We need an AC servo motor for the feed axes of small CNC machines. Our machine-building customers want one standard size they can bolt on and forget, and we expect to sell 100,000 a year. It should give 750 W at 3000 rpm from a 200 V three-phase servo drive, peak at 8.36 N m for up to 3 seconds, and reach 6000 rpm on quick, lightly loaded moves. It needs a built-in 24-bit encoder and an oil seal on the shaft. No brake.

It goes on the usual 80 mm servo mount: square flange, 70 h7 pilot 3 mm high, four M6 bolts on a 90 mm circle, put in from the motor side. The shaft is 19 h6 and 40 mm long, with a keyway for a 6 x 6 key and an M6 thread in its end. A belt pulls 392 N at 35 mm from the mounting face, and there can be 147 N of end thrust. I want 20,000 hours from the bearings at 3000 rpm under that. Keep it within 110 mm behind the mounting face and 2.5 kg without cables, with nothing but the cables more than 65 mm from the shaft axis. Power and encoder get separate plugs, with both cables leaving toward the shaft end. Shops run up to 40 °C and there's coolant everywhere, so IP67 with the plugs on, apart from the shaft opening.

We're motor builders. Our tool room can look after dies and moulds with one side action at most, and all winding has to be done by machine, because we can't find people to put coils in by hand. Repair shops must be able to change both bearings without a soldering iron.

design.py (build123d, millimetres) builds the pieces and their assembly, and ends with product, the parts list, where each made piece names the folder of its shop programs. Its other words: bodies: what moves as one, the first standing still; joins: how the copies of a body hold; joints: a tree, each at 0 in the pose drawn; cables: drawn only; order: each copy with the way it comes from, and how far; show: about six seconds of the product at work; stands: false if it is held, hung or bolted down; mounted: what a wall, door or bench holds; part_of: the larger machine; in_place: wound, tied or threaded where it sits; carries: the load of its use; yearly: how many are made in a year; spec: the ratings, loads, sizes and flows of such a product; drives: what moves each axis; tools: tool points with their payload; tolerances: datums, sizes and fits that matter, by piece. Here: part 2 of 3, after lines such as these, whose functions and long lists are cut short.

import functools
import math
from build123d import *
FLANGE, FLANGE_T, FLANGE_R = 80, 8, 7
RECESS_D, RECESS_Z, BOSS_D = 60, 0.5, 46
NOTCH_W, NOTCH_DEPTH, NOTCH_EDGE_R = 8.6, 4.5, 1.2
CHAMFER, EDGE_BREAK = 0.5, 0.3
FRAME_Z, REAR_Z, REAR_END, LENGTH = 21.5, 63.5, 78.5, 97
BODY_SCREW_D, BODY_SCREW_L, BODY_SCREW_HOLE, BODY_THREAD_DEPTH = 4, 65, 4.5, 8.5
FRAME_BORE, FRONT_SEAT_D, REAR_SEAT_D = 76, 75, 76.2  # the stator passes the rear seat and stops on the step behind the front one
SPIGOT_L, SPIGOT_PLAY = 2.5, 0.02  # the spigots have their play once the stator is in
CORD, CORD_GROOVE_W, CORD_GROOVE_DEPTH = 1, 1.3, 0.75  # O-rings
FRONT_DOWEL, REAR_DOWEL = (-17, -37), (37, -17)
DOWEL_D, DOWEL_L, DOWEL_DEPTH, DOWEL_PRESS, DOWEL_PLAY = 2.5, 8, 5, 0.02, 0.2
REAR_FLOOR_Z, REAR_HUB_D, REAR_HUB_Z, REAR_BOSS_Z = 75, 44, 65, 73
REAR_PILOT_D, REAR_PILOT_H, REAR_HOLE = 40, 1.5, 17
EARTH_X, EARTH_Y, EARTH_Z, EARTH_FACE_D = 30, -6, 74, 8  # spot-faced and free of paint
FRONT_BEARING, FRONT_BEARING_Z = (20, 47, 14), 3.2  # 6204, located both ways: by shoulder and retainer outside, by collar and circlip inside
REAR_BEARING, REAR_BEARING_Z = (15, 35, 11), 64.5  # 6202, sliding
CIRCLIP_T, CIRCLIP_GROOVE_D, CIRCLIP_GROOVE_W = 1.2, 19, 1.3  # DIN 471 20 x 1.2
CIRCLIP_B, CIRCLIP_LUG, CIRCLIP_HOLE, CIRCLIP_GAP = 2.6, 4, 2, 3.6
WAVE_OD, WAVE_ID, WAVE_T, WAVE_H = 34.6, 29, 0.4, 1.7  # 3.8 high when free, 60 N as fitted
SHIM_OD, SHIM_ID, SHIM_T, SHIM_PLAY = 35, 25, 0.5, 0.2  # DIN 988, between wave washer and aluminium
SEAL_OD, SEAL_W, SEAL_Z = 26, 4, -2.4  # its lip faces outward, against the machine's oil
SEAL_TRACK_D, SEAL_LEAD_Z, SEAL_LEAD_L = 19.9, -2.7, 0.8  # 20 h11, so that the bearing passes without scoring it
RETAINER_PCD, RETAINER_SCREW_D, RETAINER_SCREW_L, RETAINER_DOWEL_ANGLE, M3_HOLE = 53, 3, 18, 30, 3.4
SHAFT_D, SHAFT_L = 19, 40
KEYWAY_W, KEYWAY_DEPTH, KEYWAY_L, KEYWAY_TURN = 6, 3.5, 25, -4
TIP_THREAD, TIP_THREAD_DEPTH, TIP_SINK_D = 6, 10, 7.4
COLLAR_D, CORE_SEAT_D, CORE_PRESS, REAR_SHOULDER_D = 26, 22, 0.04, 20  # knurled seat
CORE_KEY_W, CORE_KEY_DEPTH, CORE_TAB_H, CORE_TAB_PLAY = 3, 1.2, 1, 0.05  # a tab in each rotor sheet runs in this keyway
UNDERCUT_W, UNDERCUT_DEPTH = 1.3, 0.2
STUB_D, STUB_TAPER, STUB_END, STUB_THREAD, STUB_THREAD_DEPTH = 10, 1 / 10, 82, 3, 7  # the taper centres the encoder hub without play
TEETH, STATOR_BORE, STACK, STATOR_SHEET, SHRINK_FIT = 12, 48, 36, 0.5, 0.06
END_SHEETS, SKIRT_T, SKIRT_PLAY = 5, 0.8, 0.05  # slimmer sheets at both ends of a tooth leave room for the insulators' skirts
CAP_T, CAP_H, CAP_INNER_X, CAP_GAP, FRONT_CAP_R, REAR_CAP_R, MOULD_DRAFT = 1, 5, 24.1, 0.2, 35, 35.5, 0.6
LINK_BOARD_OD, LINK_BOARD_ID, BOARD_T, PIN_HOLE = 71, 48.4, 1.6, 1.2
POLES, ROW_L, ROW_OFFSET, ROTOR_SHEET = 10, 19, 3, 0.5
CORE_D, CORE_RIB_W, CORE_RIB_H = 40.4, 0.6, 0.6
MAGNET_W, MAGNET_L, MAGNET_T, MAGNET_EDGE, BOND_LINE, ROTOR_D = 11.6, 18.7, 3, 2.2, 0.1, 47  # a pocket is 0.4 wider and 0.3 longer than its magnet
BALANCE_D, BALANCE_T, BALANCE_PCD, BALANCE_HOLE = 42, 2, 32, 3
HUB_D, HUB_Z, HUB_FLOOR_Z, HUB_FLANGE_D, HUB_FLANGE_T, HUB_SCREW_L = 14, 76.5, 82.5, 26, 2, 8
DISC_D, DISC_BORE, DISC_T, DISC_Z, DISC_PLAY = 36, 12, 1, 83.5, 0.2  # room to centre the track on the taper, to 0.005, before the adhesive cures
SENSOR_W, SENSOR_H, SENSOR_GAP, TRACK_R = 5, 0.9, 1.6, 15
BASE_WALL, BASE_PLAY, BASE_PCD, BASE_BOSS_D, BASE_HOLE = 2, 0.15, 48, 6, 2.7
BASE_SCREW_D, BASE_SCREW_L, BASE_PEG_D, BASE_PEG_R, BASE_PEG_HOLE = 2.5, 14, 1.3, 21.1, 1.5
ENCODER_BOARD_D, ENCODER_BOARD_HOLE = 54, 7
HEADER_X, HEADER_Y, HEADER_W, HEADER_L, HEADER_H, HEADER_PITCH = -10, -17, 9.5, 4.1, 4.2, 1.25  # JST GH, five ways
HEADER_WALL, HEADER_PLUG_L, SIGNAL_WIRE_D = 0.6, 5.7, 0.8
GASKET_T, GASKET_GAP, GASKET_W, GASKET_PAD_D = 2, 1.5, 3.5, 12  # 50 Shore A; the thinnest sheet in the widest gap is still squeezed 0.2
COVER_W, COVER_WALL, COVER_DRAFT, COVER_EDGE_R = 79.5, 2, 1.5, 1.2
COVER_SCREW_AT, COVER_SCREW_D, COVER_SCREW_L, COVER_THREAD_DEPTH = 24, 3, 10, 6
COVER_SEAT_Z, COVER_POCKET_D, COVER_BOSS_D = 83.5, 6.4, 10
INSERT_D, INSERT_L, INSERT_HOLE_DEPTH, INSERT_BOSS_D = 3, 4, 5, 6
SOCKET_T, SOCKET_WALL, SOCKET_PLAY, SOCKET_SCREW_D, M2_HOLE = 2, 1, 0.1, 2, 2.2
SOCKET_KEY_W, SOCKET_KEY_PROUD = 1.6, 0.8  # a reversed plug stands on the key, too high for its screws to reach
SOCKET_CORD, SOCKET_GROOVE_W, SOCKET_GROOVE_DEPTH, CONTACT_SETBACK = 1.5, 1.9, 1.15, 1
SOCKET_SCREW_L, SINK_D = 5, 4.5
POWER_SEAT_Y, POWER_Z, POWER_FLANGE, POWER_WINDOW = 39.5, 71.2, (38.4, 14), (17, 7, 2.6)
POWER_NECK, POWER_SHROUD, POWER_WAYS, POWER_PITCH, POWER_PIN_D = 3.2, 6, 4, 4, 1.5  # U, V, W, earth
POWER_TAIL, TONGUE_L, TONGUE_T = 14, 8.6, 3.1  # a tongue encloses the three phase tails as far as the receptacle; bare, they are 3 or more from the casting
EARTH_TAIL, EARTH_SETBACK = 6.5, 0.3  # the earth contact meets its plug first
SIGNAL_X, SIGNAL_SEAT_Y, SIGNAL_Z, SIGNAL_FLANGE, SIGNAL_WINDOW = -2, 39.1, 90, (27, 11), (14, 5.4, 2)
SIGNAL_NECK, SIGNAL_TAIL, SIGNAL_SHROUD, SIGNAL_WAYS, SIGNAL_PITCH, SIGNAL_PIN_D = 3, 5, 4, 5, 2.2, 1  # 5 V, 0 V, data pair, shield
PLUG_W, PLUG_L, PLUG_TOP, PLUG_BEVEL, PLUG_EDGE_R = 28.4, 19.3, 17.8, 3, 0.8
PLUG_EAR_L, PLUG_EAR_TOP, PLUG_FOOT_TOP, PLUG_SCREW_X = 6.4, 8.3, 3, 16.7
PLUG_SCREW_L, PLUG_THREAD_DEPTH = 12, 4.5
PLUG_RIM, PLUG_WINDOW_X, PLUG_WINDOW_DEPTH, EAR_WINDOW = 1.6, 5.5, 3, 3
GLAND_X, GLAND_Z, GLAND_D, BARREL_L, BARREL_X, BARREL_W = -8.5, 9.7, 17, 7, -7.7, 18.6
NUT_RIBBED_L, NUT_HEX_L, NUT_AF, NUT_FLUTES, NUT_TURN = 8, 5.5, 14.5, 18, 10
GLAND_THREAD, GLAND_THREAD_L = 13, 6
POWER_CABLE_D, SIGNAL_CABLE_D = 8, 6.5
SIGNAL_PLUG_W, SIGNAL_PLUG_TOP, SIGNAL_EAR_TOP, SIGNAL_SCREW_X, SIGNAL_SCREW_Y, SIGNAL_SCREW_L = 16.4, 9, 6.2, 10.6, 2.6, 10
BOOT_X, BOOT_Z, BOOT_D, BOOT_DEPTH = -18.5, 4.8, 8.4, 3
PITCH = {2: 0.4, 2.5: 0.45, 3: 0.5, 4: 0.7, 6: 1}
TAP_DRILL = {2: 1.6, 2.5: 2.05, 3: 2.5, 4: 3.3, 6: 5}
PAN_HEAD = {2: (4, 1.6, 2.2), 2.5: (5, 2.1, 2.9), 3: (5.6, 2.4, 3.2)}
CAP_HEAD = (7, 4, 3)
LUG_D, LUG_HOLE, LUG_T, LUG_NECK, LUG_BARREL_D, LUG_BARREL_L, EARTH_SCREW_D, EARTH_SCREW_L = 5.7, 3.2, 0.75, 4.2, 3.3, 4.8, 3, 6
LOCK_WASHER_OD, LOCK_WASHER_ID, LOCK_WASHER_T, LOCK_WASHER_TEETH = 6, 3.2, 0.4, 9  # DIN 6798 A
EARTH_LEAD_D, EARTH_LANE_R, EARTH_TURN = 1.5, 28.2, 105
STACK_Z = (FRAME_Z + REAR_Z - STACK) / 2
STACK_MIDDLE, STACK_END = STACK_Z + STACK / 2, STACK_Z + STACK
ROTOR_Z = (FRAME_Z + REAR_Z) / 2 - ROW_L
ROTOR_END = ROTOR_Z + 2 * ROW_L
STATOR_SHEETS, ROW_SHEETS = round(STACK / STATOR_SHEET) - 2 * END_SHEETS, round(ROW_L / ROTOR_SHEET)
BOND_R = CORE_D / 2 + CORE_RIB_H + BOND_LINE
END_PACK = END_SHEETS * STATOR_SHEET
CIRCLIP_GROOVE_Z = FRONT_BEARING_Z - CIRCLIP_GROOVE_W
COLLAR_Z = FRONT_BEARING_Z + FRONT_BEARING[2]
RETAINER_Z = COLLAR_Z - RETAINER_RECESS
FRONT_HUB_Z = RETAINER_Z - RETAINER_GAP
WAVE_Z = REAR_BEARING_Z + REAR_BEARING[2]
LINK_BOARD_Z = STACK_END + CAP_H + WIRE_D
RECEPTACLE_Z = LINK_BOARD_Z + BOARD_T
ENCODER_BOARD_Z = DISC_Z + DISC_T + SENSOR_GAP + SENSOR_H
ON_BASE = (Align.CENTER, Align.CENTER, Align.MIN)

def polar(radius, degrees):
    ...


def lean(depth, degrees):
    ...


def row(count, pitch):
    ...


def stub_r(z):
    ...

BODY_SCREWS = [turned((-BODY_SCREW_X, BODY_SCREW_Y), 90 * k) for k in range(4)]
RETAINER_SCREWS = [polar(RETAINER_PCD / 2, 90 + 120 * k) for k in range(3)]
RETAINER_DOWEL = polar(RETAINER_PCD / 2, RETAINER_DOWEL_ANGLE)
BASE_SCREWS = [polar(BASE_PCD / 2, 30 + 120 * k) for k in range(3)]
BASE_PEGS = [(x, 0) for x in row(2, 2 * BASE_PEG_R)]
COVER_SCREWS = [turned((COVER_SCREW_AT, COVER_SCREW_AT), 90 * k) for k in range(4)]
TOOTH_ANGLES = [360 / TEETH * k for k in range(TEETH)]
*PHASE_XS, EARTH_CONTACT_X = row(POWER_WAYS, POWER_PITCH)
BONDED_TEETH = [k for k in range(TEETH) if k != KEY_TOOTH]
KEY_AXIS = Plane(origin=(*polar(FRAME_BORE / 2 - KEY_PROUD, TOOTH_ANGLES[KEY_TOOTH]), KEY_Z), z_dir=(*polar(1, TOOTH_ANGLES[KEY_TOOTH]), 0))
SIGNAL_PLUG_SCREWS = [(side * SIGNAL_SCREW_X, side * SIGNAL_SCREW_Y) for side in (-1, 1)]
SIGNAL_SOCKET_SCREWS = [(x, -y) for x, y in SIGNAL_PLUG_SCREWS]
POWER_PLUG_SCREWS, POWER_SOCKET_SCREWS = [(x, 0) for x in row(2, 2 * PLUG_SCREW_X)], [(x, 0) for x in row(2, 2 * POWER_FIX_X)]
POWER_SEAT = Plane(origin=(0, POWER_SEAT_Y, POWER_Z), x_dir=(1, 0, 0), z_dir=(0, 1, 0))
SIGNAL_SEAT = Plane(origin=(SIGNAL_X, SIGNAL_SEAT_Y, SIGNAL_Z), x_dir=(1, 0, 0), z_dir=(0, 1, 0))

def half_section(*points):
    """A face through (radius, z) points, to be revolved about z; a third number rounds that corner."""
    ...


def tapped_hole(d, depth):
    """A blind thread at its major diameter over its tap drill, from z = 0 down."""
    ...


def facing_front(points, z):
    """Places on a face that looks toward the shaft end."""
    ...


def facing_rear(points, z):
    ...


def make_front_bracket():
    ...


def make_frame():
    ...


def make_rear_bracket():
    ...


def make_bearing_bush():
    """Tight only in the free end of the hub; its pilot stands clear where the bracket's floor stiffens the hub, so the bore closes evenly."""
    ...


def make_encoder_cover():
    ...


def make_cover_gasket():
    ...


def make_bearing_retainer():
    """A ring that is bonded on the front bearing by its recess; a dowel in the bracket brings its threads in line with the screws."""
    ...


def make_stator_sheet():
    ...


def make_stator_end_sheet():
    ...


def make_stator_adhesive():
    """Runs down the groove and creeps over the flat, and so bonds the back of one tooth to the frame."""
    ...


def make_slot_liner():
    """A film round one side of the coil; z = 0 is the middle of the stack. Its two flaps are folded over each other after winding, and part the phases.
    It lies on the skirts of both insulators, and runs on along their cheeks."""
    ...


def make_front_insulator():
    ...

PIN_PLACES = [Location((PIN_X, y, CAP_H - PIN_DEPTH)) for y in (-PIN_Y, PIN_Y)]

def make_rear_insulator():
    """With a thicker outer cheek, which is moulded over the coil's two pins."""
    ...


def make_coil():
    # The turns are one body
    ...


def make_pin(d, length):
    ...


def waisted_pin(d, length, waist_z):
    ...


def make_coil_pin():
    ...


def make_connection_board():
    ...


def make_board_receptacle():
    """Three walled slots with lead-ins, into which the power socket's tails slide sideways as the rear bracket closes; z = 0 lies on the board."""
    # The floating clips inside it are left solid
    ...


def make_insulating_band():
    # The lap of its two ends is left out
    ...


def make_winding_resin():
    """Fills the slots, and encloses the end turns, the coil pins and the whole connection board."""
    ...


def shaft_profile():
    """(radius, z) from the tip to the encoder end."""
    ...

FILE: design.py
def make_shaft():
    with BuildPart() as shaft:
        revolve(half_section((0, -SHAFT_L), *shaft_profile(), (0, STUB_END)), Axis.Z)
        # undercuts for the grinding wheel at both bearing shoulders
        for d, z in ((FRONT_BEARING[0], COLLAR_Z - UNDERCUT_W), (REAR_BEARING[0], REAR_BEARING_Z)):
            root, top = d / 2 - UNDERCUT_DEPTH, d / 2 + 1
            revolve(half_section((root, z), (top, z), (top, z + UNDERCUT_W), (root, z + UNDERCUT_W)), Axis.Z, mode=Mode.SUBTRACT)
        with Locations((0, 0, CIRCLIP_GROOVE_Z)):
            add(make_washer(COLLAR_D, CIRCLIP_GROOVE_D, CIRCLIP_GROOVE_W), mode=Mode.SUBTRACT)
        with BuildSketch(Plane.ZX.offset(CORE_SEAT_D / 2 - CORE_KEY_DEPTH)):
            with Locations((REAR_BEARING_Z, 0)):
                SlotCenterToCenter(2 * (REAR_BEARING_Z - ROTOR_Z), CORE_KEY_W)
        extrude(amount=2 * CORE_KEY_DEPTH, mode=Mode.SUBTRACT)
        with BuildSketch(Plane.ZX.offset(SHAFT_D / 2 - KEYWAY_DEPTH)):
            with Locations((-SHAFT_L, 0)):
                SlotOverall(2 * KEYWAY_L, KEYWAY_W)
        extrude(amount=KEYWAY_DEPTH, mode=Mode.SUBTRACT)
        with Locations(*facing_front([(0, 0)], -SHAFT_L)):
            add(tapped_hole(TIP_THREAD, TIP_THREAD_DEPTH), mode=Mode.SUBTRACT)
            CounterSinkHole(TAP_DRILL[TIP_THREAD] / 2, TIP_SINK_D / 2, TIP_THREAD_DEPTH, counter_sink_angle=60)
        with Locations((0, 0, STUB_END)):
            add(tapped_hole(STUB_THREAD, STUB_THREAD_DEPTH), mode=Mode.SUBTRACT)
            CounterSinkHole(TAP_DRILL[STUB_THREAD] / 2, STUB_THREAD / 2 + CHAMFER, STUB_THREAD_DEPTH, counter_sink_angle=60)
    return shaft.part


def core_outline():
    """The rotor core, with a rib between each two magnets."""
    with BuildSketch() as core:
        Circle(CORE_D / 2)
        with PolarLocations(CORE_D / 2, POLES, start_angle=180 / POLES):
            RectangleRounded(2 * CORE_RIB_H, CORE_RIB_W, CORE_RIB_W / 2.4)
    return core.sketch


def make_rotor_sheet():
    """The ribs stand half the rows' offset beside the tab, so the second pack, turned over, gives the whole offset."""
    with BuildSketch() as bore:
        Circle(CORE_SEAT_D / 2)
        with Locations((0, CORE_SEAT_D / 2)):
            RectangleRounded(CORE_KEY_W - CORE_TAB_PLAY, 2 * CORE_TAB_H, EDGE_BREAK, mode=Mode.SUBTRACT)
    with BuildPart() as sheet:
        with BuildSketch():
            add(core_outline(), rotation=-ROW_OFFSET / 2)
            add(bore.sketch, mode=Mode.SUBTRACT)
        extrude(amount=ROTOR_SHEET)
    return sheet.part


def make_magnet():
    back, half = CORE_D / 2 + BOND_LINE, MAGNET_W / 2
    foot = math.sqrt(back**2 - half**2)
    with BuildPart() as magnet:
        with BuildSketch():
            with BuildLine():
                ThreePointArc((foot, half), (back, 0), (foot, -half))
                Line((foot, -half), (foot + MAGNET_EDGE, -half))
                ThreePointArc((foot + MAGNET_EDGE, -half), (back + MAGNET_T, 0), (foot + MAGNET_EDGE, half))
                Line((foot + MAGNET_EDGE, half), (foot, half))
            make_face()
        extrude(amount=MAGNET_L / 2, both=True)
    return magnet.part


ROWS = [(ROTOR_Z + ROW_L + z, KEYWAY_TURN + turn) for z, turn in zip(row(2, ROW_L), row(2, ROW_OFFSET))]  # the middle of each row, and its angle
MAGNET_ANGLES = [(z, turn + 360 / POLES * k) for z, turn in ROWS for k in range(POLES)]
MAGNET_PLACES = [Location((0, 0, z), (0, 0, angle)) for z, angle in MAGNET_ANGLES]


def make_magnet_adhesive():
    """The bond line under one row of magnets and in the gaps between them."""
    with BuildPart() as adhesive:
        with BuildSketch():
            Circle(BOND_R)
            add(core_outline(), mode=Mode.SUBTRACT)
        extrude(amount=ROW_L / 2, both=True)
        with PolarLocations(0, POLES):
            add(make_magnet(), mode=Mode.SUBTRACT)
    return adhesive.part


def make_magnet_wrap():
    with BuildPart() as wrap:
        revolve(half_section((BOND_R, ROTOR_Z), (ROTOR_D / 2, ROTOR_Z), (ROTOR_D / 2, ROTOR_END), (BOND_R, ROTOR_END)), Axis.Z)
        with Locations(*MAGNET_PLACES):
            add(make_magnet(), mode=Mode.SUBTRACT)
    return wrap.part


def make_balance_ring():
    with BuildPart() as ring:
        with BuildSketch():
            Circle(BALANCE_D / 2)
            Circle(CORE_SEAT_D / 2, mode=Mode.SUBTRACT)
            with PolarLocations(BALANCE_PCD / 2, POLES):
                Circle(BALANCE_HOLE / 2, mode=Mode.SUBTRACT)
        extrude(amount=BALANCE_T)
    return ring.part


# Bearings and seals


def bearing_sizes(size):
    """The radii of the balls' path, of a ball, and of the inner and outer ring's lands."""
    path, ball = (size[0] + size[1]) / 4, 0.15 * (size[1] - size[0])
    return path, ball, path - 0.6 * ball, path + 0.6 * ball


def make_inner_ring(size):
    path, ball, land, _ = bearing_sizes(size)
    with BuildPart() as ring:
        revolve(half_section((size[0] / 2, 0, 0.6), (land, 0), (land, size[2]), (size[0] / 2, size[2], 0.6)), Axis.Z)
        with Locations((0, 0, size[2] / 2)):
            Torus(path, ball + 0.01, mode=Mode.SUBTRACT)
    return ring.part


def make_outer_ring(size):
    # With both seals; the row of balls is one ring
    path, ball, inner_land, land = bearing_sizes(size)
    outside, width = size[1] / 2, size[2]
    with BuildPart() as ring:
        revolve(half_section((land, 0), (outside, 0, 0.6), (outside, width, 0.6), (land, width)), Axis.Z)
        for z in (EDGE_BREAK, width - EDGE_BREAK - 1):
            revolve(half_section((inner_land + 0.1, z), (land, z), (land, z + 1), (inner_land + 0.1, z + 1)), Axis.Z)
        with Locations((0, 0, width / 2)):
            Torus(path, ball)
    return ring.part


def make_wave_washer():
    wave = (WAVE_H - WAVE_T) / 2
    rims = [Edge.make_spline([(*polar(d / 2, a), wave + wave * math.cos(math.radians(3 * a))) for a in range(0, 360, 10)], periodic=True) for d in (WAVE_ID, WAVE_OD)]
    with BuildPart() as washer:
        extrude(Face.make_surface_from_curves(*rims), amount=WAVE_T, dir=(0, 0, 1))
    return washer.part


def make_washer(outer_d, inner_d, thickness):
    with BuildPart() as washer:
        with BuildSketch():
            Circle(outer_d / 2)
            Circle(inner_d / 2, mode=Mode.SUBTRACT)
        extrude(amount=thickness)
    return washer.part


def make_circlip():
    """As sprung into its groove, with its gap toward -y."""
    inner, across = CIRCLIP_GROOVE_D / 2, (CIRCLIP_GAP + CIRCLIP_LUG) / 2
    down = math.sqrt((inner + CIRCLIP_LUG - CIRCLIP_HOLE) ** 2 - across**2)
    with BuildPart() as ring:
        with BuildSketch() as flat:
            with Locations((0, 0.2 * CIRCLIP_B)):
                Circle(inner + 0.8 * CIRCLIP_B)
            with Locations((-across, -0.6 * inner), (across, -0.6 * inner)):
                Rectangle(CIRCLIP_LUG, inner + CIRCLIP_LUG, align=(Align.CENTER, Align.MAX))
            Circle(inner + CIRCLIP_LUG, mode=Mode.INTERSECT)
            Circle(inner, mode=Mode.SUBTRACT)
            Rectangle(CIRCLIP_GAP, inner + 2 * CIRCLIP_LUG, align=(Align.CENTER, Align.MAX), mode=Mode.SUBTRACT)
            fillet(flat.vertices(), 0.15 * CIRCLIP_B)
            with Locations((-across, -down), (across, -down)):
                Circle(CIRCLIP_HOLE / 2, mode=Mode.SUBTRACT)
        extrude(amount=CIRCLIP_T)
    return ring.part


def make_oil_seal():
    r, room = SEAL_TRACK_D / 2, (SEAL_OD - SEAL_TRACK_D) / 2
    section = [(0.93, 0), (1, 0.1), (1, 0.9), (0.93, 1), (0.72, 1), (0.72, 0.28), (0.36, 0.28), (0.3, 0.5), (0.36, 0.9), (0.22, 0.95), (0, 0.72), (0.14, 0.28), (0.1, 0)]
    with BuildPart() as seal:
        revolve(half_section(*[(r + a * room, b * SEAL_W) for a, b in section]), Axis.Z)
    return seal.part


def make_housing_o_ring(seat_d):
    with BuildPart() as ring:
        Torus(seat_d / 2 - CORD_GROOVE_DEPTH + CORD / 2, CORD / 2)
    return ring.part


def make_socket_o_ring(window):
    """Stretched round a socket's neck."""
    grown = SOCKET_CORD + 2 * SOCKET_PLAY
    with BuildSketch() as neck:
        RectangleRounded(window[0] + grown, window[1] + grown, window[2] + grown / 2)
    path = neck.wire()
    with BuildPart() as ring:
        with BuildSketch(Plane(path @ 0, z_dir=path % 0)):
            Circle(SOCKET_CORD / 2)
        sweep(path=path)
    return ring.part


# Encoder


def make_encoder_hub():
    bore, pilot, end = stub_r(HUB_Z + EDGE_BREAK), (DISC_BORE - DISC_PLAY) / 2, DISC_Z + DISC_T
    with BuildPart() as hub:
        revolve(half_section(
            (bore + EDGE_BREAK, HUB_Z), (HUB_D / 2 - EDGE_BREAK, HUB_Z), (HUB_D / 2, HUB_Z + EDGE_BREAK), (HUB_D / 2, DISC_Z - HUB_FLANGE_T),
            (HUB_FLANGE_D / 2, DISC_Z - HUB_FLANGE_T), (HUB_FLANGE_D / 2, DISC_Z), (pilot, DISC_Z), (pilot, end - EDGE_BREAK), (pilot - EDGE_BREAK, end),
            (M3_HOLE / 2, end), (M3_HOLE / 2, HUB_FLOOR_Z), (stub_r(HUB_FLOOR_Z), HUB_FLOOR_Z), (bore, HUB_Z + EDGE_BREAK)), Axis.Z)
    return hub.part


def make_code_disc():
    with BuildPart() as disc:
        with BuildSketch():
            Circle(DISC_D / 2)
            Circle(DISC_BORE / 2, mode=Mode.SUBTRACT)
        extrude(amount=DISC_T)
        chamfer(disc.edges().filter_by(GeomType.CIRCLE), 0.15)
    return disc.part


def make_encoder_base():
    """A dust ring round the disc with three pillars for the board; z = 0 lies on the rear bracket."""
    height, bore = ENCODER_BOARD_Z - REAR_END, (REAR_PILOT_D + BASE_PLAY) / 2
    slope = lean(height, MOULD_DRAFT)
    with BuildPart() as base:
        revolve(half_section((bore + EDGE_BREAK, 0), (bore + BASE_WALL, 0), (bore + BASE_WALL - slope, height), (bore - slope, height), (bore, EDGE_BREAK)), Axis.Z)
        with Locations(*BASE_SCREWS):
            Cone(BASE_BOSS_D / 2, BASE_BOSS_D / 2 - slope, height, align=ON_BASE)
            Cone(BASE_HOLE / 2 + slope, BASE_HOLE / 2, height, align=ON_BASE, mode=Mode.SUBTRACT)
        with Locations(*facing_rear(BASE_PEGS, height)):
            Cylinder(BASE_PEG_D / 2, BOARD_T, align=ON_BASE)
        chamfer(base.edges().group_by(Axis.Z)[-1], EDGE_BREAK)
    return base.part


def make_encoder_board():
    with BuildPart() as board:
        with BuildSketch():
            Circle(ENCODER_BOARD_D / 2)
            Circle(ENCODER_BOARD_HOLE / 2, mode=Mode.SUBTRACT)
            with Locations(*BASE_SCREWS):
                Circle(BASE_HOLE / 2, mode=Mode.SUBTRACT)
            with Locations(*BASE_PEGS):
                Circle(BASE_PEG_HOLE / 2, mode=Mode.SUBTRACT)
        extrude(amount=BOARD_T)
    return board.part


def make_optical_sensor():
    with BuildPart() as sensor:
        Box(SENSOR_W, SENSOR_W, SENSOR_H, align=ON_BASE)
        with Locations((1, 0, 0), (-1, 0, 0)):
            Box(1.2, 3, 0.2, mode=Mode.SUBTRACT)  # windows of the LED and the detector array
    return sensor.part


def make_board_header():
    """Side entry, its mouth toward -y."""
    with BuildPart() as header:
        Box(HEADER_W, HEADER_L, HEADER_H, align=ON_BASE)
        add(header_plug_body(SOCKET_PLAY / 2), mode=Mode.SUBTRACT)
    return header.part


def header_plug_body(play=0.0):
    """The keyed plug of the encoder lead, in the header's coordinates."""
    with BuildPart() as plug:
        with BuildSketch(Plane.XZ.offset(HEADER_WALL - HEADER_L / 2)):
            with Locations((0, HEADER_H / 2 - HEADER_WALL / 2)):
                Rectangle(HEADER_W - 4 * HEADER_WALL + 2 * play, HEADER_H - 3 * HEADER_WALL + 2 * play)
            with Locations((0, HEADER_H - 2 * HEADER_WALL)):
                Rectangle(2 * HEADER_PITCH + 2 * play, 2 * HEADER_WALL + 2 * play)
        extrude(amount=HEADER_PLUG_L)
    return plug.part


def make_board_plug():
    with BuildPart() as plug:
        add(header_plug_body())
    return plug.part


# Sockets and plugs


def make_contact(d, tail, shroud, setback=CONTACT_SETBACK):
    """z = 0 is the socket's seat."""
    with BuildPart() as contact:
        with Locations((0, 0, -tail)):
            add(waisted_pin(d, tail + SOCKET_T + shroud - setback, tail + SOCKET_T / 2))
    return contact.part


def make_power_contact():
    return make_contact(POWER_PIN_D, POWER_TAIL, POWER_SHROUD)


def make_earth_contact():
    return make_contact(POWER_PIN_D, EARTH_TAIL, POWER_SHROUD, EARTH_SETBACK)


def make_signal_contact():
    return make_contact(SIGNAL_PIN_D, SIGNAL_TAIL, SIGNAL_SHROUD)


def socket_body(flange, window, neck, shroud, key_x, own_screws, plug_screws):
    """A flange with an O-ring groove, a hollow neck for the housing's window below it, and a keyed shroud above."""
    w, length, r = window
    with BuildPart() as socket:
        extrude(flange, amount=SOCKET_T)
        with BuildSketch():
            RectangleRounded(w + 2 * SOCKET_GROOVE_W, length + 2 * SOCKET_GROOVE_W, r + SOCKET_GROOVE_W)
            RectangleRounded(w, length, r, mode=Mode.SUBTRACT)
        extrude(amount=SOCKET_GROOVE_DEPTH, mode=Mode.SUBTRACT)
        for z, height in ((0, -neck), (SOCKET_T, shroud)):
            with BuildSketch(Plane.XY.offset(z)):
                RectangleRounded(w - SOCKET_PLAY, length - SOCKET_PLAY, r)
            extrude(amount=height, taper=MOULD_DRAFT)
        chamfer(socket.edges().group_by(Axis.Z)[0] + socket.edges().group_by(Axis.Z)[-1], EDGE_BREAK)
        for z, depth in ((-neck, neck), (SOCKET_T + shroud, -shroud)):
            with BuildSketch(Plane.XY.offset(z)):
                RectangleRounded(w - 2 * SOCKET_WALL, length - 2 * SOCKET_WALL, r - SOCKET_WALL)
            extrude(amount=depth, taper=MOULD_DRAFT, mode=Mode.SUBTRACT)
        with BuildSketch(Plane.XY.offset(SOCKET_T)):
            with Locations((key_x, length / 2 + SOCKET_KEY_PROUD)):
                Rectangle(SOCKET_KEY_W, SOCKET_KEY_PROUD + 0.8 * SOCKET_WALL, align=(Align.CENTER, Align.MAX))
        extrude(amount=shroud, taper=MOULD_DRAFT)
        with Locations(*plug_screws):
            Hole(M2_HOLE / 2)
        with Locations(*facing_rear(own_screws, SOCKET_T)):
            CounterSinkHole(M2_HOLE / 2, SINK_D / 2, SOCKET_T, counter_sink_angle=90)
    return socket.part


def power_footprint():
    """The outline that the power socket's flange and the foot of its plug share."""
    w, length = POWER_FLANGE
    half = [(PLUG_W / 2, -length / 2), (w / 2, -PLUG_EAR_L / 2), (w / 2, PLUG_EAR_L / 2), (PLUG_W / 2, length / 2)]
    with BuildSketch() as outline:
        Polygon(*half, *[(-x, y) for x, y in half[::-1]], align=None)
        fillet(outline.vertices(), 1)
    return outline.sketch


def signal_footprint():
    with BuildSketch() as outline:
        RectangleRounded(*SIGNAL_FLANGE, 2)
    return outline.sketch


def make_power_socket():
    with BuildPart() as socket:
        add(socket_body(power_footprint(), POWER_WINDOW, POWER_NECK, POWER_SHROUD, POWER_PITCH, POWER_SOCKET_SCREWS, POWER_PLUG_SCREWS))
        with BuildSketch():
            with Locations((PHASE_XS[1], 0)):
                SlotCenterToCenter(PHASE_XS[-1] - PHASE_XS[0], TONGUE_T + 2 * lean(TONGUE_L, MOULD_DRAFT))
        extrude(amount=-TONGUE_L, taper=MOULD_DRAFT)
        with Locations(*[(x, 0) for x in PHASE_XS]):
            add(make_power_contact(), mode=Mode.SUBTRACT)
        with Locations((EARTH_CONTACT_X, 0)):
            add(make_earth_contact(), mode=Mode.SUBTRACT)
    return socket.part


def make_encoder_socket():
    with BuildPart() as socket:
        add(socket_body(signal_footprint(), SIGNAL_WINDOW, SIGNAL_NECK, SIGNAL_SHROUD, SIGNAL_PITCH, SIGNAL_SOCKET_SCREWS, SIGNAL_PLUG_SCREWS))
        with GridLocations(SIGNAL_PITCH, 0, SIGNAL_WAYS, 1):
            add(make_signal_contact(), mode=Mode.SUBTRACT)
    return socket.part


def plug_cavity(window, shroud, ways, pitch, pin_d):
    """The room that a plug has for its socket's shroud, key and pins."""
    w, length, r = window
    inner = 2 * (SOCKET_WALL + 2 * SOCKET_PLAY)
    with BuildPart() as cavity:
        with BuildSketch(Plane.XY.offset(SOCKET_T)):
            RectangleRounded(w + SOCKET_PLAY, length + SOCKET_PLAY, r)
            with Locations((pitch, length / 2)):
                Rectangle(SOCKET_KEY_W + 2 * SOCKET_PLAY, 2 * (SOCKET_KEY_PROUD + SOCKET_PLAY))
            RectangleRounded(w - inner, length - inner, r - SOCKET_WALL - SOCKET_PLAY, mode=Mode.SUBTRACT)
            with GridLocations(pitch, 0, ways, 1):
                Circle(pin_d / 2)
        extrude(amount=shroud + 2 * SOCKET_PLAY)
    return cavity.part


PLUG_FRONT = Plane(origin=(0, POWER_FLANGE[1] / 2, 0), x_dir=(1, 0, 0), z_dir=(0, -1, 0))
GLAND = Plane(origin=(GLAND_X, POWER_FLANGE[1] / 2 + BARREL_L, GLAND_Z), x_dir=(1, 0, 0), z_dir=(0, 1, 0))


def make_power_plug():
    # Its contacts, face gasket and cable clamp are left solid
    with BuildPart() as plug:
        with BuildSketch(PLUG_FRONT) as hood:
            with Locations((0, SOCKET_T)):
                Rectangle(PLUG_W, PLUG_TOP - SOCKET_T, align=(Align.CENTER, Align.MIN))
            chamfer(hood.vertices().group_by(Axis.Y)[-1], PLUG_BEVEL)
            fillet(hood.vertices().filter_by_position(Axis.Y, PLUG_TOP / 2, PLUG_TOP + 1), PLUG_BEVEL)
        extrude(amount=PLUG_L)
        fillet([e for face in plug.faces().filter_by(Axis.Y) for e in face.edges().filter_by_position(Axis.Z, SOCKET_T + 1, PLUG_TOP + 1)], PLUG_EDGE_R)
        # cored window beside the barrel
        with BuildSketch(PLUG_FRONT) as window:
            with Locations((PLUG_WINDOW_X, SOCKET_T + PLUG_RIM)):
                Rectangle(PLUG_W / 2 - PLUG_RIM - PLUG_WINDOW_X, PLUG_TOP - SOCKET_T - 2 * PLUG_RIM, align=(Align.MIN, Align.MIN))
            chamfer(window.vertices().group_by(Axis.Y)[-1].sort_by(Axis.X)[-1], PLUG_BEVEL - 1)
        extrude(amount=PLUG_WINDOW_DEPTH, mode=Mode.SUBTRACT)
        # foot, and the two screw ears with their pockets
        extrude(power_footprint().moved(Location((0, 0, SOCKET_T))), amount=PLUG_FOOT_TOP - SOCKET_T)
        with BuildSketch(Plane.XY.offset(SOCKET_T)):
            RectangleRounded(POWER_FLANGE[0], PLUG_EAR_L, 0.8)
        extrude(amount=PLUG_EAR_TOP - SOCKET_T)
        with Locations(*[(x, y, PLUG_FOOT_TOP) for x in row(2, PLUG_W + EAR_WINDOW + 0.6) for y in row(2, PLUG_EAR_L)]):
            Box(EAR_WINDOW, 2.4, EAR_WINDOW, align=ON_BASE, mode=Mode.SUBTRACT)
        with Locations(*POWER_PLUG_SCREWS):
            Hole(M2_HOLE / 2)
        # barrel, and the threaded stem for the gland nut
        with BuildSketch(PLUG_FRONT.offset(PLUG_EDGE_R)) as barrel:
            with Locations((BARREL_X, SOCKET_T)):
                Rectangle(BARREL_W, PLUG_TOP - SOCKET_T, align=(Align.CENTER, Align.MIN))
            fillet(barrel.vertices().group_by(Axis.Y)[-1], GLAND_D / 2 - 1)
            fillet(barrel.vertices().group_by(Axis.Y)[0], PLUG_BEVEL)
        extrude(amount=-BARREL_L - PLUG_EDGE_R)
        with Locations(GLAND):
            Cylinder(GLAND_THREAD / 2, GLAND_THREAD_L, align=ON_BASE)
            Cylinder(POWER_CABLE_D / 2, GLAND_THREAD_L, align=ON_BASE, mode=Mode.SUBTRACT)
        add(plug_cavity(POWER_WINDOW, POWER_SHROUD, POWER_WAYS, POWER_PITCH, POWER_PIN_D), mode=Mode.SUBTRACT)
    return plug.part


def make_gland_nut():
    length = NUT_RIBBED_L + NUT_HEX_L
    with BuildPart() as nut:
        with BuildSketch():
            Circle(GLAND_D / 2)
            with PolarLocations(GLAND_D / 2, NUT_FLUTES):
                Rectangle(0.8, 0.7, mode=Mode.SUBTRACT)
        extrude(amount=NUT_RIBBED_L)
        with BuildSketch(Plane.XY.offset(NUT_RIBBED_L)):
            RegularPolygon(NUT_AF / 2, 6, major_radius=False, rotation=NUT_TURN)
        extrude(amount=NUT_HEX_L)
        revolve(half_section(
            (GLAND_THREAD / 2, 0), (GLAND_D / 2 - EDGE_BREAK, 0), (GLAND_D / 2 + EDGE_BREAK, 2 * EDGE_BREAK), (GLAND_D / 2 + EDGE_BREAK, NUT_RIBBED_L - 1),
            (GLAND_D / 2 - EDGE_BREAK, NUT_RIBBED_L), (GLAND_D / 2 - EDGE_BREAK, length - CHAMFER), (NUT_AF / 2 + 0.1, length), (POWER_CABLE_D / 2 + 1, length),
            (POWER_CABLE_D / 2, length - 1), (POWER_CABLE_D / 2, NUT_RIBBED_L), (GLAND_THREAD / 2, NUT_RIBBED_L)), Axis.Z, mode=Mode.INTERSECT)
    return nut.part


def make_encoder_plug():
    # Its contacts, face gasket and cable clamp are left solid
    length = SIGNAL_FLANGE[1]
    with BuildPart() as plug:
        extrude(signal_footprint().moved(Location((0, 0, SOCKET_T))), amount=SIGNAL_EAR_TOP - SOCKET_T)
        with BuildSketch(Plane.XY.offset(SIGNAL_EAR_TOP)):
            RectangleRounded(SIGNAL_PLUG_W, length, 2)
        extrude(amount=SIGNAL_PLUG_TOP - SIGNAL_EAR_TOP)
        fillet(plug.edges().group_by(Axis.Z)[-1], 1)
        # arm and cable boot at its side
        with Locations((BOOT_X, 0, SOCKET_T)):
            Box(-BOOT_X - SIGNAL_PLUG_W / 2, length - 4, SIGNAL_EAR_TOP - SOCKET_T, align=(Align.MIN, Align.CENTER, Align.MIN))
        with BuildPart(Plane(origin=(BOOT_X, length / 2, BOOT_Z), z_dir=(0, -1, 0))) as boot:
            Cylinder(BOOT_D / 2, length, align=ON_BASE)
            fillet(boot.edges().filter_by(GeomType.CIRCLE).sort_by(Axis.Y)[0], BOOT_D / 2 - 1)
            Cylinder(SIGNAL_CABLE_D / 2, BOOT_DEPTH, align=ON_BASE, mode=Mode.SUBTRACT)
        with Locations(*SIGNAL_PLUG_SCREWS):
            Hole(M2_HOLE / 2)
        add(plug_cavity(SIGNAL_WINDOW, SIGNAL_SHROUD, SIGNAL_WAYS, SIGNAL_PITCH, SIGNAL_PIN_D), mode=Mode.SUBTRACT)
    return plug.part


def make_earth_terminal():
    with BuildPart() as terminal:
        with BuildSketch():
            Circle(LUG_D / 2)
            Rectangle(LUG_NECK + 0.6, LUG_BARREL_D - CHAMFER, align=(Align.MIN, Align.CENTER))
            Circle(LUG_HOLE / 2, mode=Mode.SUBTRACT)
        extrude(amount=LUG_T)
        with BuildSketch(Plane.YZ.offset(LUG_NECK)):
            with Locations((0, LUG_BARREL_D / 2)):
                Circle(LUG_BARREL_D / 2)
                Circle(LUG_BARREL_D / 2 - LUG_T, mode=Mode.SUBTRACT)
        extrude(amount=LUG_BARREL_L)
    return terminal.part


# Fasteners


def shank(d, length):
    tip = 0.12 * d
    return [(0, -length), (d / 2 - tip, -length), (d / 2, tip - length)]


def cross_recess(size, top):
    with BuildPart() as recess:
        with Locations((0, 0, top - size / 2)):
            Cone(size / 5, size / 2, size / 2, align=ON_BASE)
        with BuildSketch(Plane.XY.offset(top)):
            Rectangle(size, size / 4)
            Rectangle(size / 4, size)
        extrude(amount=-size / 2, mode=Mode.INTERSECT)
    return recess.part


def make_body_screw():
    head_d, head_h, key = CAP_HEAD
    with BuildPart() as screw:
        revolve(half_section(*shank(BODY_SCREW_D, BODY_SCREW_L), (BODY_SCREW_D / 2, 0), (head_d / 2, 0), (head_d / 2, head_h, CHAMFER), (0, head_h)), Axis.Z)
        with BuildSketch(Plane.XY.offset(head_h)):
            RegularPolygon(key / 2, 6, major_radius=False)
        extrude(amount=-2.2, mode=Mode.SUBTRACT)
    return screw.part


def make_pan_screw(d, length):
    head_d, head_h, cross = PAN_HEAD[d]
    with BuildPart() as screw:
        revolve(half_section(*shank(d, length), (d / 2, 0), (head_d / 2, 0), (head_d / 2, head_h, 0.55 * head_h), (0, head_h)), Axis.Z)
        add(cross_recess(cross, head_h), mode=Mode.SUBTRACT)
    return screw.part


def make_socket_screw():
    r = SOCKET_SCREW_D / 2
    with BuildPart() as screw:
        revolve(half_section(*shank(SOCKET_SCREW_D, SOCKET_SCREW_L), (r, r - SINK_D / 2), (SINK_D / 2, 0), (0, 0)), Axis.Z)
        with BuildSketch():
            RegularPolygon(0.65, 6, major_radius=False)
        extrude(amount=-0.8, mode=Mode.SUBTRACT)
    return screw.part

def make_lock_washer():
    with BuildPart() as washer:
        with BuildSketch():
            Circle(LOCK_WASHER_OD / 2)
            Circle(LOCK_WASHER_ID / 2, mode=Mode.SUBTRACT)
            with PolarLocations(LOCK_WASHER_OD / 2, LOCK_WASHER_TEETH):
                Rectangle((LOCK_WASHER_OD - LOCK_WASHER_ID) / 2, LOCK_WASHER_T, mode=Mode.SUBTRACT)
        extrude(amount=LOCK_WASHER_T)
    return washer.part


def make_insert():
    with BuildPart() as insert:
        with BuildSketch():
            Circle(INSERT_D / 2)
            Circle(SOCKET_SCREW_D / 2, mode=Mode.SUBTRACT)
        extrude(amount=-INSERT_L)
    return insert.part


# The motor lies on its side, its shaft toward -y
MOTOR = Location(Plane(origin=(0, 0, FLANGE / 2), x_dir=(-1, 0, 0), z_dir=(0, 1, 0)))
POWER, SIGNAL = MOTOR * POWER_SEAT.location, MOTOR * SIGNAL_SEAT.location
HEADER = MOTOR * Location((HEADER_X, HEADER_Y, ENCODER_BOARD_Z + BOARD_T))
EARTH = MOTOR * Location((EARTH_X, EARTH_Y, EARTH_Z), (0, 0, EARTH_TURN)) * Rotation(180, 0, 0)


def at(z, turn=0, flip=0):
    """On the shaft's axis, z behind the mounting face."""
    return MOTOR * Location((0, 0, z), (0, 0, turn)) * Rotation(flip, 0, 0)


if __name__ == "__main__":
    stator_sheet, end_sheet, rotor_sheet = make_stator_sheet(), make_stator_end_sheet(), make_rotor_sheet()
    liner, bead, lock_washer = make_slot_liner(), make_stator_adhesive(), make_lock_washer()
    front_insulator, rear_insulator = make_front_insulator(), make_rear_insulator()
    coil, coil_pin, magnet, balance_ring = make_coil(), make_coil_pin(), make_magnet(), make_balance_ring()
    adhesive, dowel, insert = make_magnet_adhesive(), make_pin(DOWEL_D, DOWEL_L), make_insert()
    power_pin, signal_pin = make_power_contact(), make_signal_contact()
    body_screw, socket_screw = make_body_screw(), make_socket_screw()
    retainer_screw, cover_screw = make_pan_screw(RETAINER_SCREW_D, RETAINER_SCREW_L), make_pan_screw(COVER_SCREW_D, COVER_SCREW_L)
    base_screw = make_pan_screw(BASE_SCREW_D, BASE_SCREW_L)
    plug_screw, signal_screw = make_pan_screw(SOCKET_SCREW_D, PLUG_SCREW_L), make_pan_screw(SOCKET_SCREW_D, SIGNAL_SCREW_L)
    socket_screws = (POWER, POWER_SOCKET_SCREWS), (SIGNAL, SIGNAL_SOCKET_SCREWS)
    assembly = Compound(children=[
        MOTOR * make_front_bracket(),  # Front bracket-1
        MOTOR * make_frame(),  # Frame-1
        MOTOR * make_rear_bracket(),  # Rear bracket-1
        MOTOR * make_encoder_cover(),  # Encoder cover-1
        at(REAR_END + (GASKET_GAP - GASKET_T) / 2) * make_cover_gasket(),  # Cover gasket-1
        at(FRAME_Z + CORD_GROOVE_W / 2) * make_housing_o_ring(FRONT_SEAT_D),  # Front O-ring-1
        at(REAR_Z - CORD_GROOVE_W / 2) * make_housing_o_ring(REAR_SEAT_D),  # Housing O-ring-1
        MOTOR * Location((*FRONT_DOWEL, FRAME_Z + DOWEL_DEPTH - DOWEL_L)) * dowel,  # Dowel-1
        MOTOR * Location((*REAR_DOWEL, REAR_Z - DOWEL_DEPTH)) * dowel,  # Dowel-2
        MOTOR * KEY_AXIS.location * dowel,  # Dowel-3
        MOTOR * Location((*RETAINER_DOWEL, FRONT_HUB_Z - DOWEL_DEPTH)) * dowel,  # Dowel-4
        *[MOTOR * place * body_screw for place in facing_front(BODY_SCREWS, NOTCH_DEPTH)],  # Body screw
        *[MOTOR * place * cover_screw for place in facing_rear(COVER_SCREWS, COVER_SEAT_Z)],  # Cover screw
        at(SEAL_Z + SEAL_W, flip=180) * make_oil_seal(),  # Oil seal-1
        at(FRONT_BEARING_Z) * make_outer_ring(FRONT_BEARING),  # Front bearing outer-1
        at(FRONT_BEARING_Z) * make_inner_ring(FRONT_BEARING),  # Front bearing inner-1
        at(FRONT_BEARING_Z - CIRCLIP_T, KEYWAY_TURN) * make_circlip(),  # Circlip-1
        at(RETAINER_Z) * make_bearing_retainer(),  # Bearing retainer-1
        *[MOTOR * place * Rotation(0, 0, 45) * retainer_screw for place in facing_front(RETAINER_SCREWS, RECESS_Z)],  # Retainer screw
        at(REAR_HUB_Z) * make_bearing_bush(),  # Bearing bush-1
        at(REAR_BEARING_Z) * make_outer_ring(REAR_BEARING),  # Rear bearing outer-1
        at(REAR_BEARING_Z) * make_inner_ring(REAR_BEARING),  # Rear bearing inner-1
        at(WAVE_Z) * make_wave_washer(),  # Wave washer-1
        at(WAVE_Z + WAVE_H) * make_washer(SHIM_OD, SHIM_ID, SHIM_T),  # Shim-1
        *[at(STACK_Z + END_PACK + n * STATOR_SHEET, a) * stator_sheet for a in TOOTH_ANGLES for n in range(STATOR_SHEETS)],  # Stator sheet
        *[at(z + n * STATOR_SHEET, a) * end_sheet for a in TOOTH_ANGLES for z in (STACK_Z, STACK_END - END_PACK) for n in range(END_SHEETS)],  # Stator end sheet
        *[at(STACK_Z, TOOTH_ANGLES[k]) * bead for k in BONDED_TEETH],  # Stator adhesive
        *[at(STACK_MIDDLE, a, flip) * liner for a in TOOTH_ANGLES for flip in (0, 180)],  # Slot liner
        *[at(STACK_Z, a, 180) * front_insulator for a in TOOTH_ANGLES],  # Front insulator
        *[at(STACK_END, a) * rear_insulator for a in TOOTH_ANGLES],  # Rear insulator
        *[at(STACK_MIDDLE, a) * coil for a in TOOTH_ANGLES],  # Coil
        *[at(STACK_END, a) * place * coil_pin for a in TOOTH_ANGLES for place in PIN_PLACES],  # Coil pin
        at(LINK_BOARD_Z) * make_connection_board(),  # Connection board-1
        at(RECEPTACLE_Z) * make_board_receptacle(),  # Board receptacle-1
        at(STACK_END) * make_insulating_band(),  # Insulating band-1
        MOTOR * make_winding_resin(),  # Winding resin-1
        at(0, KEYWAY_TURN) * make_shaft(),  # Shaft-1
        *[at(ROTOR_Z + n * ROTOR_SHEET, KEYWAY_TURN) * rotor_sheet for n in range(ROW_SHEETS)],  # Rotor sheet
        *[at(ROTOR_END - n * ROTOR_SHEET, KEYWAY_TURN + 180, 180) * rotor_sheet for n in range(ROW_SHEETS)],  # Rotor sheet
        *[at(z, turn) * adhesive for z, turn in ROWS],  # Magnet adhesive
        *[MOTOR * place * magnet for place in MAGNET_PLACES],  # Magnet
        MOTOR * make_magnet_wrap(),  # Magnet wrap-1
        *[at(z) * balance_ring for z in (ROTOR_Z - BALANCE_T, ROTOR_END)],  # Balance ring
        MOTOR * make_encoder_hub(),  # Encoder hub-1
        at(DISC_Z) * make_code_disc(),  # Code disc-1
        at(DISC_Z + DISC_T) * make_pan_screw(STUB_THREAD, HUB_SCREW_L),  # Hub screw-1
        at(REAR_END) * make_encoder_base(),  # Encoder base-1
        at(ENCODER_BOARD_Z) * make_encoder_board(),  # Encoder board-1
        MOTOR * Location((0, TRACK_R, ENCODER_BOARD_Z - SENSOR_H)) * make_optical_sensor(),  # Optical sensor-1
        HEADER * make_board_header(),  # Board header-1
        HEADER * make_board_plug(),  # Board plug-1
        *[MOTOR * place * base_screw for place in facing_rear(BASE_SCREWS, ENCODER_BOARD_Z + BOARD_T)],  # Encoder screw
        EARTH * Location((0, 0, LOCK_WASHER_T)) * make_earth_terminal(),  # Earth terminal-1
        *[EARTH * Location((0, 0, z)) * lock_washer for z in (0, LOCK_WASHER_T + LUG_T)],  # Lock washer
        EARTH * Location((0, 0, LUG_T + 2 * LOCK_WASHER_T)) * make_pan_screw(EARTH_SCREW_D, EARTH_SCREW_L),  # Earth screw-1
        POWER * make_power_socket(),  # Power socket-1
        POWER * Location((0, 0, SOCKET_GROOVE_DEPTH / 2)) * make_socket_o_ring(POWER_WINDOW),  # Power socket O-ring-1
        *[POWER * Location((x, 0, 0)) * power_pin for x in PHASE_XS],  # Power contact
        POWER * Location((EARTH_CONTACT_X, 0, 0)) * make_earth_contact(),  # Earth contact-1
        *[seat * place * socket_screw for seat, points in socket_screws for place in facing_rear(points, SOCKET_T)],  # Socket screw
        POWER * make_power_plug(),  # Power plug-1
        POWER * GLAND.location * make_gland_nut(),  # Gland nut-1
        *[POWER * place * plug_screw for place in facing_rear(POWER_PLUG_SCREWS, PLUG_EAR_TOP)],  # Power plug screw
        SIGNAL * make_encoder_socket(),  # Encoder socket-1
        SIGNAL * Location((0, 0, SOCKET_GROOVE_DEPTH / 2)) * make_socket_o_ring(SIGNAL_WINDOW),  # Encoder socket O-ring-1
        *[SIGNAL * Location((x, 0, 0)) * signal_pin for x in row(SIGNAL_WAYS, SIGNAL_PITCH)],  # Signal contact
        *[SIGNAL * place * insert for place in facing_rear(SIGNAL_PLUG_SCREWS + SIGNAL_SOCKET_SCREWS, 0)],  # Cover insert
        SIGNAL * make_encoder_plug(),  # Encoder plug-1
        *[SIGNAL * place * signal_screw for place in facing_rear(SIGNAL_PLUG_SCREWS, SIGNAL_EAR_TOP)],  # Encoder plug screw
    ])


def copies(piece, count, first=1):
    return [f"{piece}-{n}" for n in range(first, first + count)]


def made(folder, material, finish):
    return {"folder": folder, "material": material, "finish": finish}


def bought(name, material, finish, grams, **more):
    return {"bought": name, "material": material, "finish": finish, "grams": grams, **more}


def bearing(name, grams):
    return bought(f"BEARING {name}", "bearing steel 100Cr6", "bright steel", grams)


def pan_screw(d, length, finish="zinc steel"):
    return {"bought": f"ISO7045 M{d}x{length}", "finish": finish}


def fit(d, z, band):
    """The tolerance of a diameter about the shaft."""
    return {"at": [round(d / 2, 3), 0, z], "size": band}


def put(pieces, way, travel):
    return {"put": [pieces] if isinstance(pieces, str) else pieces, "from": list(way), "travel": travel}


def in_product(place, point, way):
    """A point of a cable and its heading, from a piece's coordinates into the product's."""
    start = (place * Location(point)).position
    heading = (place * Location(Vector(point) + Vector(way).normalized())).position - start
    return ["housing", [round(v, 3) for v in start], [round(v, 4) for v in heading]]


def cable(d, finish, points, place=MOTOR):
    return {"d": d, "finish": finish, "through": [in_product(place, point, way) for point, way in points]}


def in_earth_terminal(along):
    x, y = polar(LUG_NECK + along, EARTH_TURN)
    return (EARTH_X + x, EARTH_Y + y, EARTH_Z - LOCK_WASHER_T - LUG_BARREL_D / 2), (x, y, 0)


def earth_lead():
    """From its terminal, between the bearing hub and a cover screw's boss, to the tail of the earth contact."""
    lane = [((*polar(EARTH_LANE_R, a), POWER_Z), (*polar(1, a + 90), 0)) for a in (30, 45, 60)]
    return [in_earth_terminal(1), in_earth_terminal(LUG_BARREL_L), *lane, ((EARTH_CONTACT_X, POWER_SEAT_Y - EARTH_TAIL, POWER_Z), (0, 1, 0))]


def encoder_wire(n):
    """From the board's plug, round a service loop, over the board to the socket."""
    x, mouth, z = HEADER_X - row(SIGNAL_WAYS, HEADER_PITCH)[n], HEADER_Y + HEADER_L / 2 - HEADER_WALL - HEADER_PLUG_L, ENCODER_BOARD_Z + BOARD_T + HEADER_H / 2
    loop, high = SIGNAL_X - x, LENGTH - COVER_WALL - 2
    contact = SIGNAL_X + row(SIGNAL_WAYS, SIGNAL_PITCH)[n]
    return [((x, mouth, z), (0, -1, 0)), ((SIGNAL_X, mouth - 1 - loop, (z + high) / 2), (1, 0, 0.1)), ((SIGNAL_X + loop, mouth, high), (0, 1, 0)),
            ((SIGNAL_X + loop, 0, high), (0, 1, 0)), ((contact, 20, high), (0, 1, 0)), ((contact, SIGNAL_SEAT_Y - SIGNAL_TAIL - 3, SIGNAL_Z), (0, 1, 0)),
            ((contact, SIGNAL_SEAT_Y - SIGNAL_TAIL, SIGNAL_Z), (0, 1, 0))]


FRONT, REAR, ABOVE = (0, -1, 0), (0, 1, 0), (0, 0, 1)
END_PACKS = [copies("Stator end sheet", END_SHEETS, 1 + n * END_SHEETS) for n in range(2 * TEETH)]
TOOTH_SHEETS = [END_PACKS[2 * k] + copies("Stator sheet", STATOR_SHEETS, 1 + k * STATOR_SHEETS) + END_PACKS[2 * k + 1] for k in range(TEETH)]
ROTOR_SHEETS, MAGNETS, BONDS = copies("Rotor sheet", 2 * ROW_SHEETS), copies("Magnet", 2 * POLES), copies("Magnet adhesive", 2)
ROTOR_PACKS, BEADS = (ROTOR_SHEETS[:ROW_SHEETS], ROTOR_SHEETS[ROW_SHEETS:]), copies("Stator adhesive", len(BONDED_TEETH))
PHASE_CONTACTS = copies("Power contact", len(PHASE_XS))
SPIGOT_LAND = (CORD_GROOVE_W + SPIGOT_L - EDGE_BREAK) / 2  # from a joint face to the middle of the band that centres


def outward(angle):
    x, y = polar(1, angle)
    return -round(x, 5), 0, round(y, 5)


def pack(name, sheets, way):
    """The blanks pile up in the die, in line, and their varnish is baked under pressure to the pack's height."""
    return {"group": name, "steps": [{"put": sheets[:1]}, *[put(sheet, way, 3) for sheet in sheets[1:]]]}


def wound_tooth_groups(k):
    liners, pins = (copies(piece, 2, 2 * k + 1) for piece in ("Slot liner", "Coil pin"))
    return [
        # the pins stand in the mould and the insulator is moulded over them
        {"group": f"pinned insulator {k + 1}", "steps": [{"put": pins}, put(f"Rear insulator-{k + 1}", FRONT, 10)]},
        pack(f"tooth pack {k + 1}", TOOTH_SHEETS[k], REAR),
        {"group": f"tooth {k + 1}", "steps": [
            {"put": [f"@tooth pack {k + 1}"]}, put(f"Front insulator-{k + 1}", FRONT, 10), put(f"@pinned insulator {k + 1}", REAR, 10),
            put(liners[0], outward(TOOTH_ANGLES[k] + 90), 10), put(liners[1], outward(TOOTH_ANGLES[k] - 90), 10),
            {"put": [f"Coil-{k + 1}"], "in_place": "wound"}]}]


def wound_tooth_joins(k):
    sheets, coil, front, rear = TOOTH_SHEETS[k], f"Coil-{k + 1}", f"Front insulator-{k + 1}", f"Rear insulator-{k + 1}"
    liners, pins = (copies(piece, 2, 2 * k + 1) for piece in ("Slot liner", "Coil pin"))
    return [*[[a, b, "glue"] for a, b in zip(sheets, sheets[1:])],  # baked bonding varnish
            *[[rear, pin, "overmould"] for pin in pins], *[[pin, other, "solder"] for pin in pins for other in (coil, "Connection board-1")],
            *[[piece, "Winding resin-1", "glue"] for piece in (coil, front, rear, *liners, sheets[0])]]


product = {
    "name": "AC servo motor, 750 W, 80 mm flange",
    "yearly": 100000,
    "pieces": {
        "Front bracket": made("front_bracket", "aluminium A380", "aluminium"),
        "Frame": made("frame", "aluminium 6063-T6", "#17181b paint"),
        "Rear bracket": made("rear_bracket", "aluminium A380", "#17181b paint"),
        "Encoder cover": made("encoder_cover", "PBT-GF30 V0", "#17181b plastic"),
        "Cover gasket": made("cover_gasket", "rubber NBR", "black rubber"),
        "Bearing retainer": made("bearing_retainer", "structural steel S355", "zinc steel"),
        "Bearing bush": made("bearing_bush", "steel C45", "bright steel"),
        "Shaft": made("shaft", "steel C45", "bright steel"),
        "Stator sheet": made("stator_sheet", "electrical steel M400-50A", "steel"),
        "Stator end sheet": made("stator_end_sheet", "electrical steel M400-50A", "steel"),
        "Rotor sheet": made("rotor_sheet", "electrical steel M400-50A", "steel"),
        "Front insulator": made("front_insulator", "PBT-GF30 V0", "#e6dfc8 plastic"),
        "Rear insulator": made("rear_insulator", "PBT-GF30 V0", "#e6dfc8 plastic"),
        "Connection board": made("connection_board", "FR4", "green"),
        "Balance ring": made("balance_ring", "brass C260", "brass"),
        "Encoder hub": made("encoder_hub", "aluminium 6061-T6", "aluminium"),
        "Encoder base": made("encoder_base", "PBT-GF30 V0", "black plastic"),
        "Encoder board": made("encoder_board", "FR4", "green"),
        "Power socket": made("power_socket", "PBT-GF30 V0", "black plastic"),
        "Encoder socket": made("encoder_socket", "PBT-GF30 V0", "black plastic"),
        "Coil": bought("enamelled copper winding wire 0.71 mm, class F, 45 turns", "copper", "copper", 16.1),
        "Slot liner": bought("die-cut and creased slot liner, polyester (PEN) film 0.125 mm, class F", "PET", "white plastic", 0.19),
        "Insulating band": bought("insulating band, polyester (PEN) film 0.25 x 8.5 mm, class F", "PET", "white plastic", 0.65),
        "Board receptacle": bought("board receptacle, 3 ways, pitch 4, floating clip contacts for 1.5 mm pins, 250 V 15 A, 150 C", "PA6-GF30 V0", "black plastic", 0.8),
        "Stator adhesive": bought("heat-curing epoxy resin for stators, 180 C", "epoxy", "grey plastic", 0.13),
        "Coil pin": bought("tinned terminal pin 1 x 5.8", "brass C260", "tin", 0.04),
        "Winding resin": bought("filled epoxy potting resin, class F", "epoxy", "#5a4630 plastic", 17.5),
        "Magnet": bought("neodymium arc magnet N42SH, 11.6 x 18.7 x 3, nickel plated", "neodymium", "nickel", 4.45),
        "Magnet adhesive": bought("heat-curing epoxy resin for magnets, 180 C", "epoxy", "grey plastic", 0.4),
        "Magnet wrap": bought("glass-fibre banding tape with epoxy, 0.2 mm", "glass fibre and epoxy", "#c9bd8a plastic", 8.2),
        "Front bearing outer": bearing(6204, 74),
        "Front bearing inner": bearing(6204, 32),
        "Rear bearing outer": bearing(6202, 31),
        "Rear bearing inner": bearing(6202, 14),
        "Circlip": bought("shaft circlip DIN 471 20 x 1.2, groove 19 x 1.3", "spring steel", "blackened spring steel", 1.308),
        "Wave washer": bought("wave spring washer for bearing 6202, 34.6 x 29 x 0.4, 60 N", "spring steel", "bright steel", 0.88, flexible=True),
        "Shim": bought("shim ring 25 x 35 x 0.5, steel, DIN 988", "spring steel", "bright steel", 1.85),
        "Oil seal": bought("rotary shaft seal 20 x 26 x 4, fkm", "rubber FKM", "black rubber", 2),
        "Front O-ring": bought("O-ring 73 x 1, NBR 70", "rubber NBR", "black rubber", 0.23),
        "Housing O-ring": bought("O-ring 74 x 1, NBR 70", "rubber NBR", "black rubber", 0.23),
        "Power socket O-ring": bought("O-ring 14 x 1.5, NBR 70", "rubber NBR", "black rubber", 0.11),
        "Encoder socket O-ring": bought("O-ring 11 x 1.5, NBR 70", "rubber NBR", "black rubber", 0.09),
        "Code disc": bought("reflective glass code disc 36 x 12 x 1", "glass", "chrome", 2.3),
        "Optical sensor": bought("reflective optical encoder sensor, 24 bit, QFN32, 5 V", "epoxy", "black plastic", 0.07),
        "Board header": bought("JST GH header SM05B-GHS-TB, 5 ways", "PA6", "#e6dfc8 plastic", 0.2),
        "Board plug": bought("JST GH plug GHR-05V-S with contacts, 5 ways", "PBT", "white plastic", 0.15),
        "Power contact": bought("pin contact 1.5 x 21, 15 A, tinned", "brass C260", "tin", 0.31),
        "Earth contact": bought("pin contact 1.5 mm with solder tail, 15 A, tinned", "brass C260", "tin", 0.21),
        "Signal contact": bought("pin contact 1 mm with solder tail, 3 A, gold plated", "brass C260", "gold", 0.06),
        "Earth terminal": bought("bare crimp ring terminal M3, 0.5-1.5 mm2", "copper", "tin", 0.42),
        "Lock washer": bought("serrated lock washer M3, DIN 6798 A, 3.2 x 6 x 0.4", "zinc steel", "zinc steel", 0.06),
        "Power plug": bought("servo power cable plug, 4 ways, 250 V 15 A, IP67", "PBT-GF30 V0", "#1d1f26 plastic", 14),
        "Gland nut": bought("servo power cable plug, 4 ways, 250 V 15 A, IP67", "PA6", "#1d1f26 plastic", 1.3),
        "Encoder plug": bought("servo encoder cable plug, 5 ways, IP67", "PBT-GF30 V0", "#1d1f26 plastic", 3),
        "Dowel": {"bought": f"ISO2338 {DOWEL_D}x{DOWEL_L}"},
        "Cover insert": {"bought": f"INSERT M{SOCKET_SCREW_D}x{INSERT_L}"},
        "Body screw": {"bought": f"ISO4762 M{BODY_SCREW_D}x{BODY_SCREW_L}", "finish": "blackened steel"},
        "Socket screw": {"bought": f"ISO10642 M{SOCKET_SCREW_D}x{SOCKET_SCREW_L}", "finish": "zinc steel"},
        "Retainer screw": bought(
            "sealing screw M3 x 18, cross-recess pan head with an O-ring in its underside", "bolt steel 23MnB4", "zinc steel", 1.2,
            threads=[{"male": True, "d": RETAINER_SCREW_D, "pitch": PITCH[RETAINER_SCREW_D], "from": [0, 0, -1], "to": [0, 0, -RETAINER_SCREW_L]}]),
        "Cover screw": pan_screw(COVER_SCREW_D, COVER_SCREW_L),
        "Hub screw": pan_screw(STUB_THREAD, HUB_SCREW_L),
        "Encoder screw": pan_screw(BASE_SCREW_D, BASE_SCREW_L),
        "Earth screw": pan_screw(EARTH_SCREW_D, EARTH_SCREW_L),
        "Power plug screw": pan_screw(SOCKET_SCREW_D, PLUG_SCREW_L, "blackened steel"),
        "Encoder plug screw": pan_screw(SOCKET_SCREW_D, SIGNAL_SCREW_L, "blackened steel"),
    },
    "bodies": {
        "housing": ["Front bracket-1"],
        "rotor": ["Shaft-1", *ROTOR_SHEETS, *MAGNETS, *BONDS, "Magnet wrap-1", *copies("Balance ring", 2), "Front bearing inner-1", "Rear bearing inner-1",
                  "Circlip-1", "Encoder hub-1", "Code disc-1", "Hub screw-1"],
    },
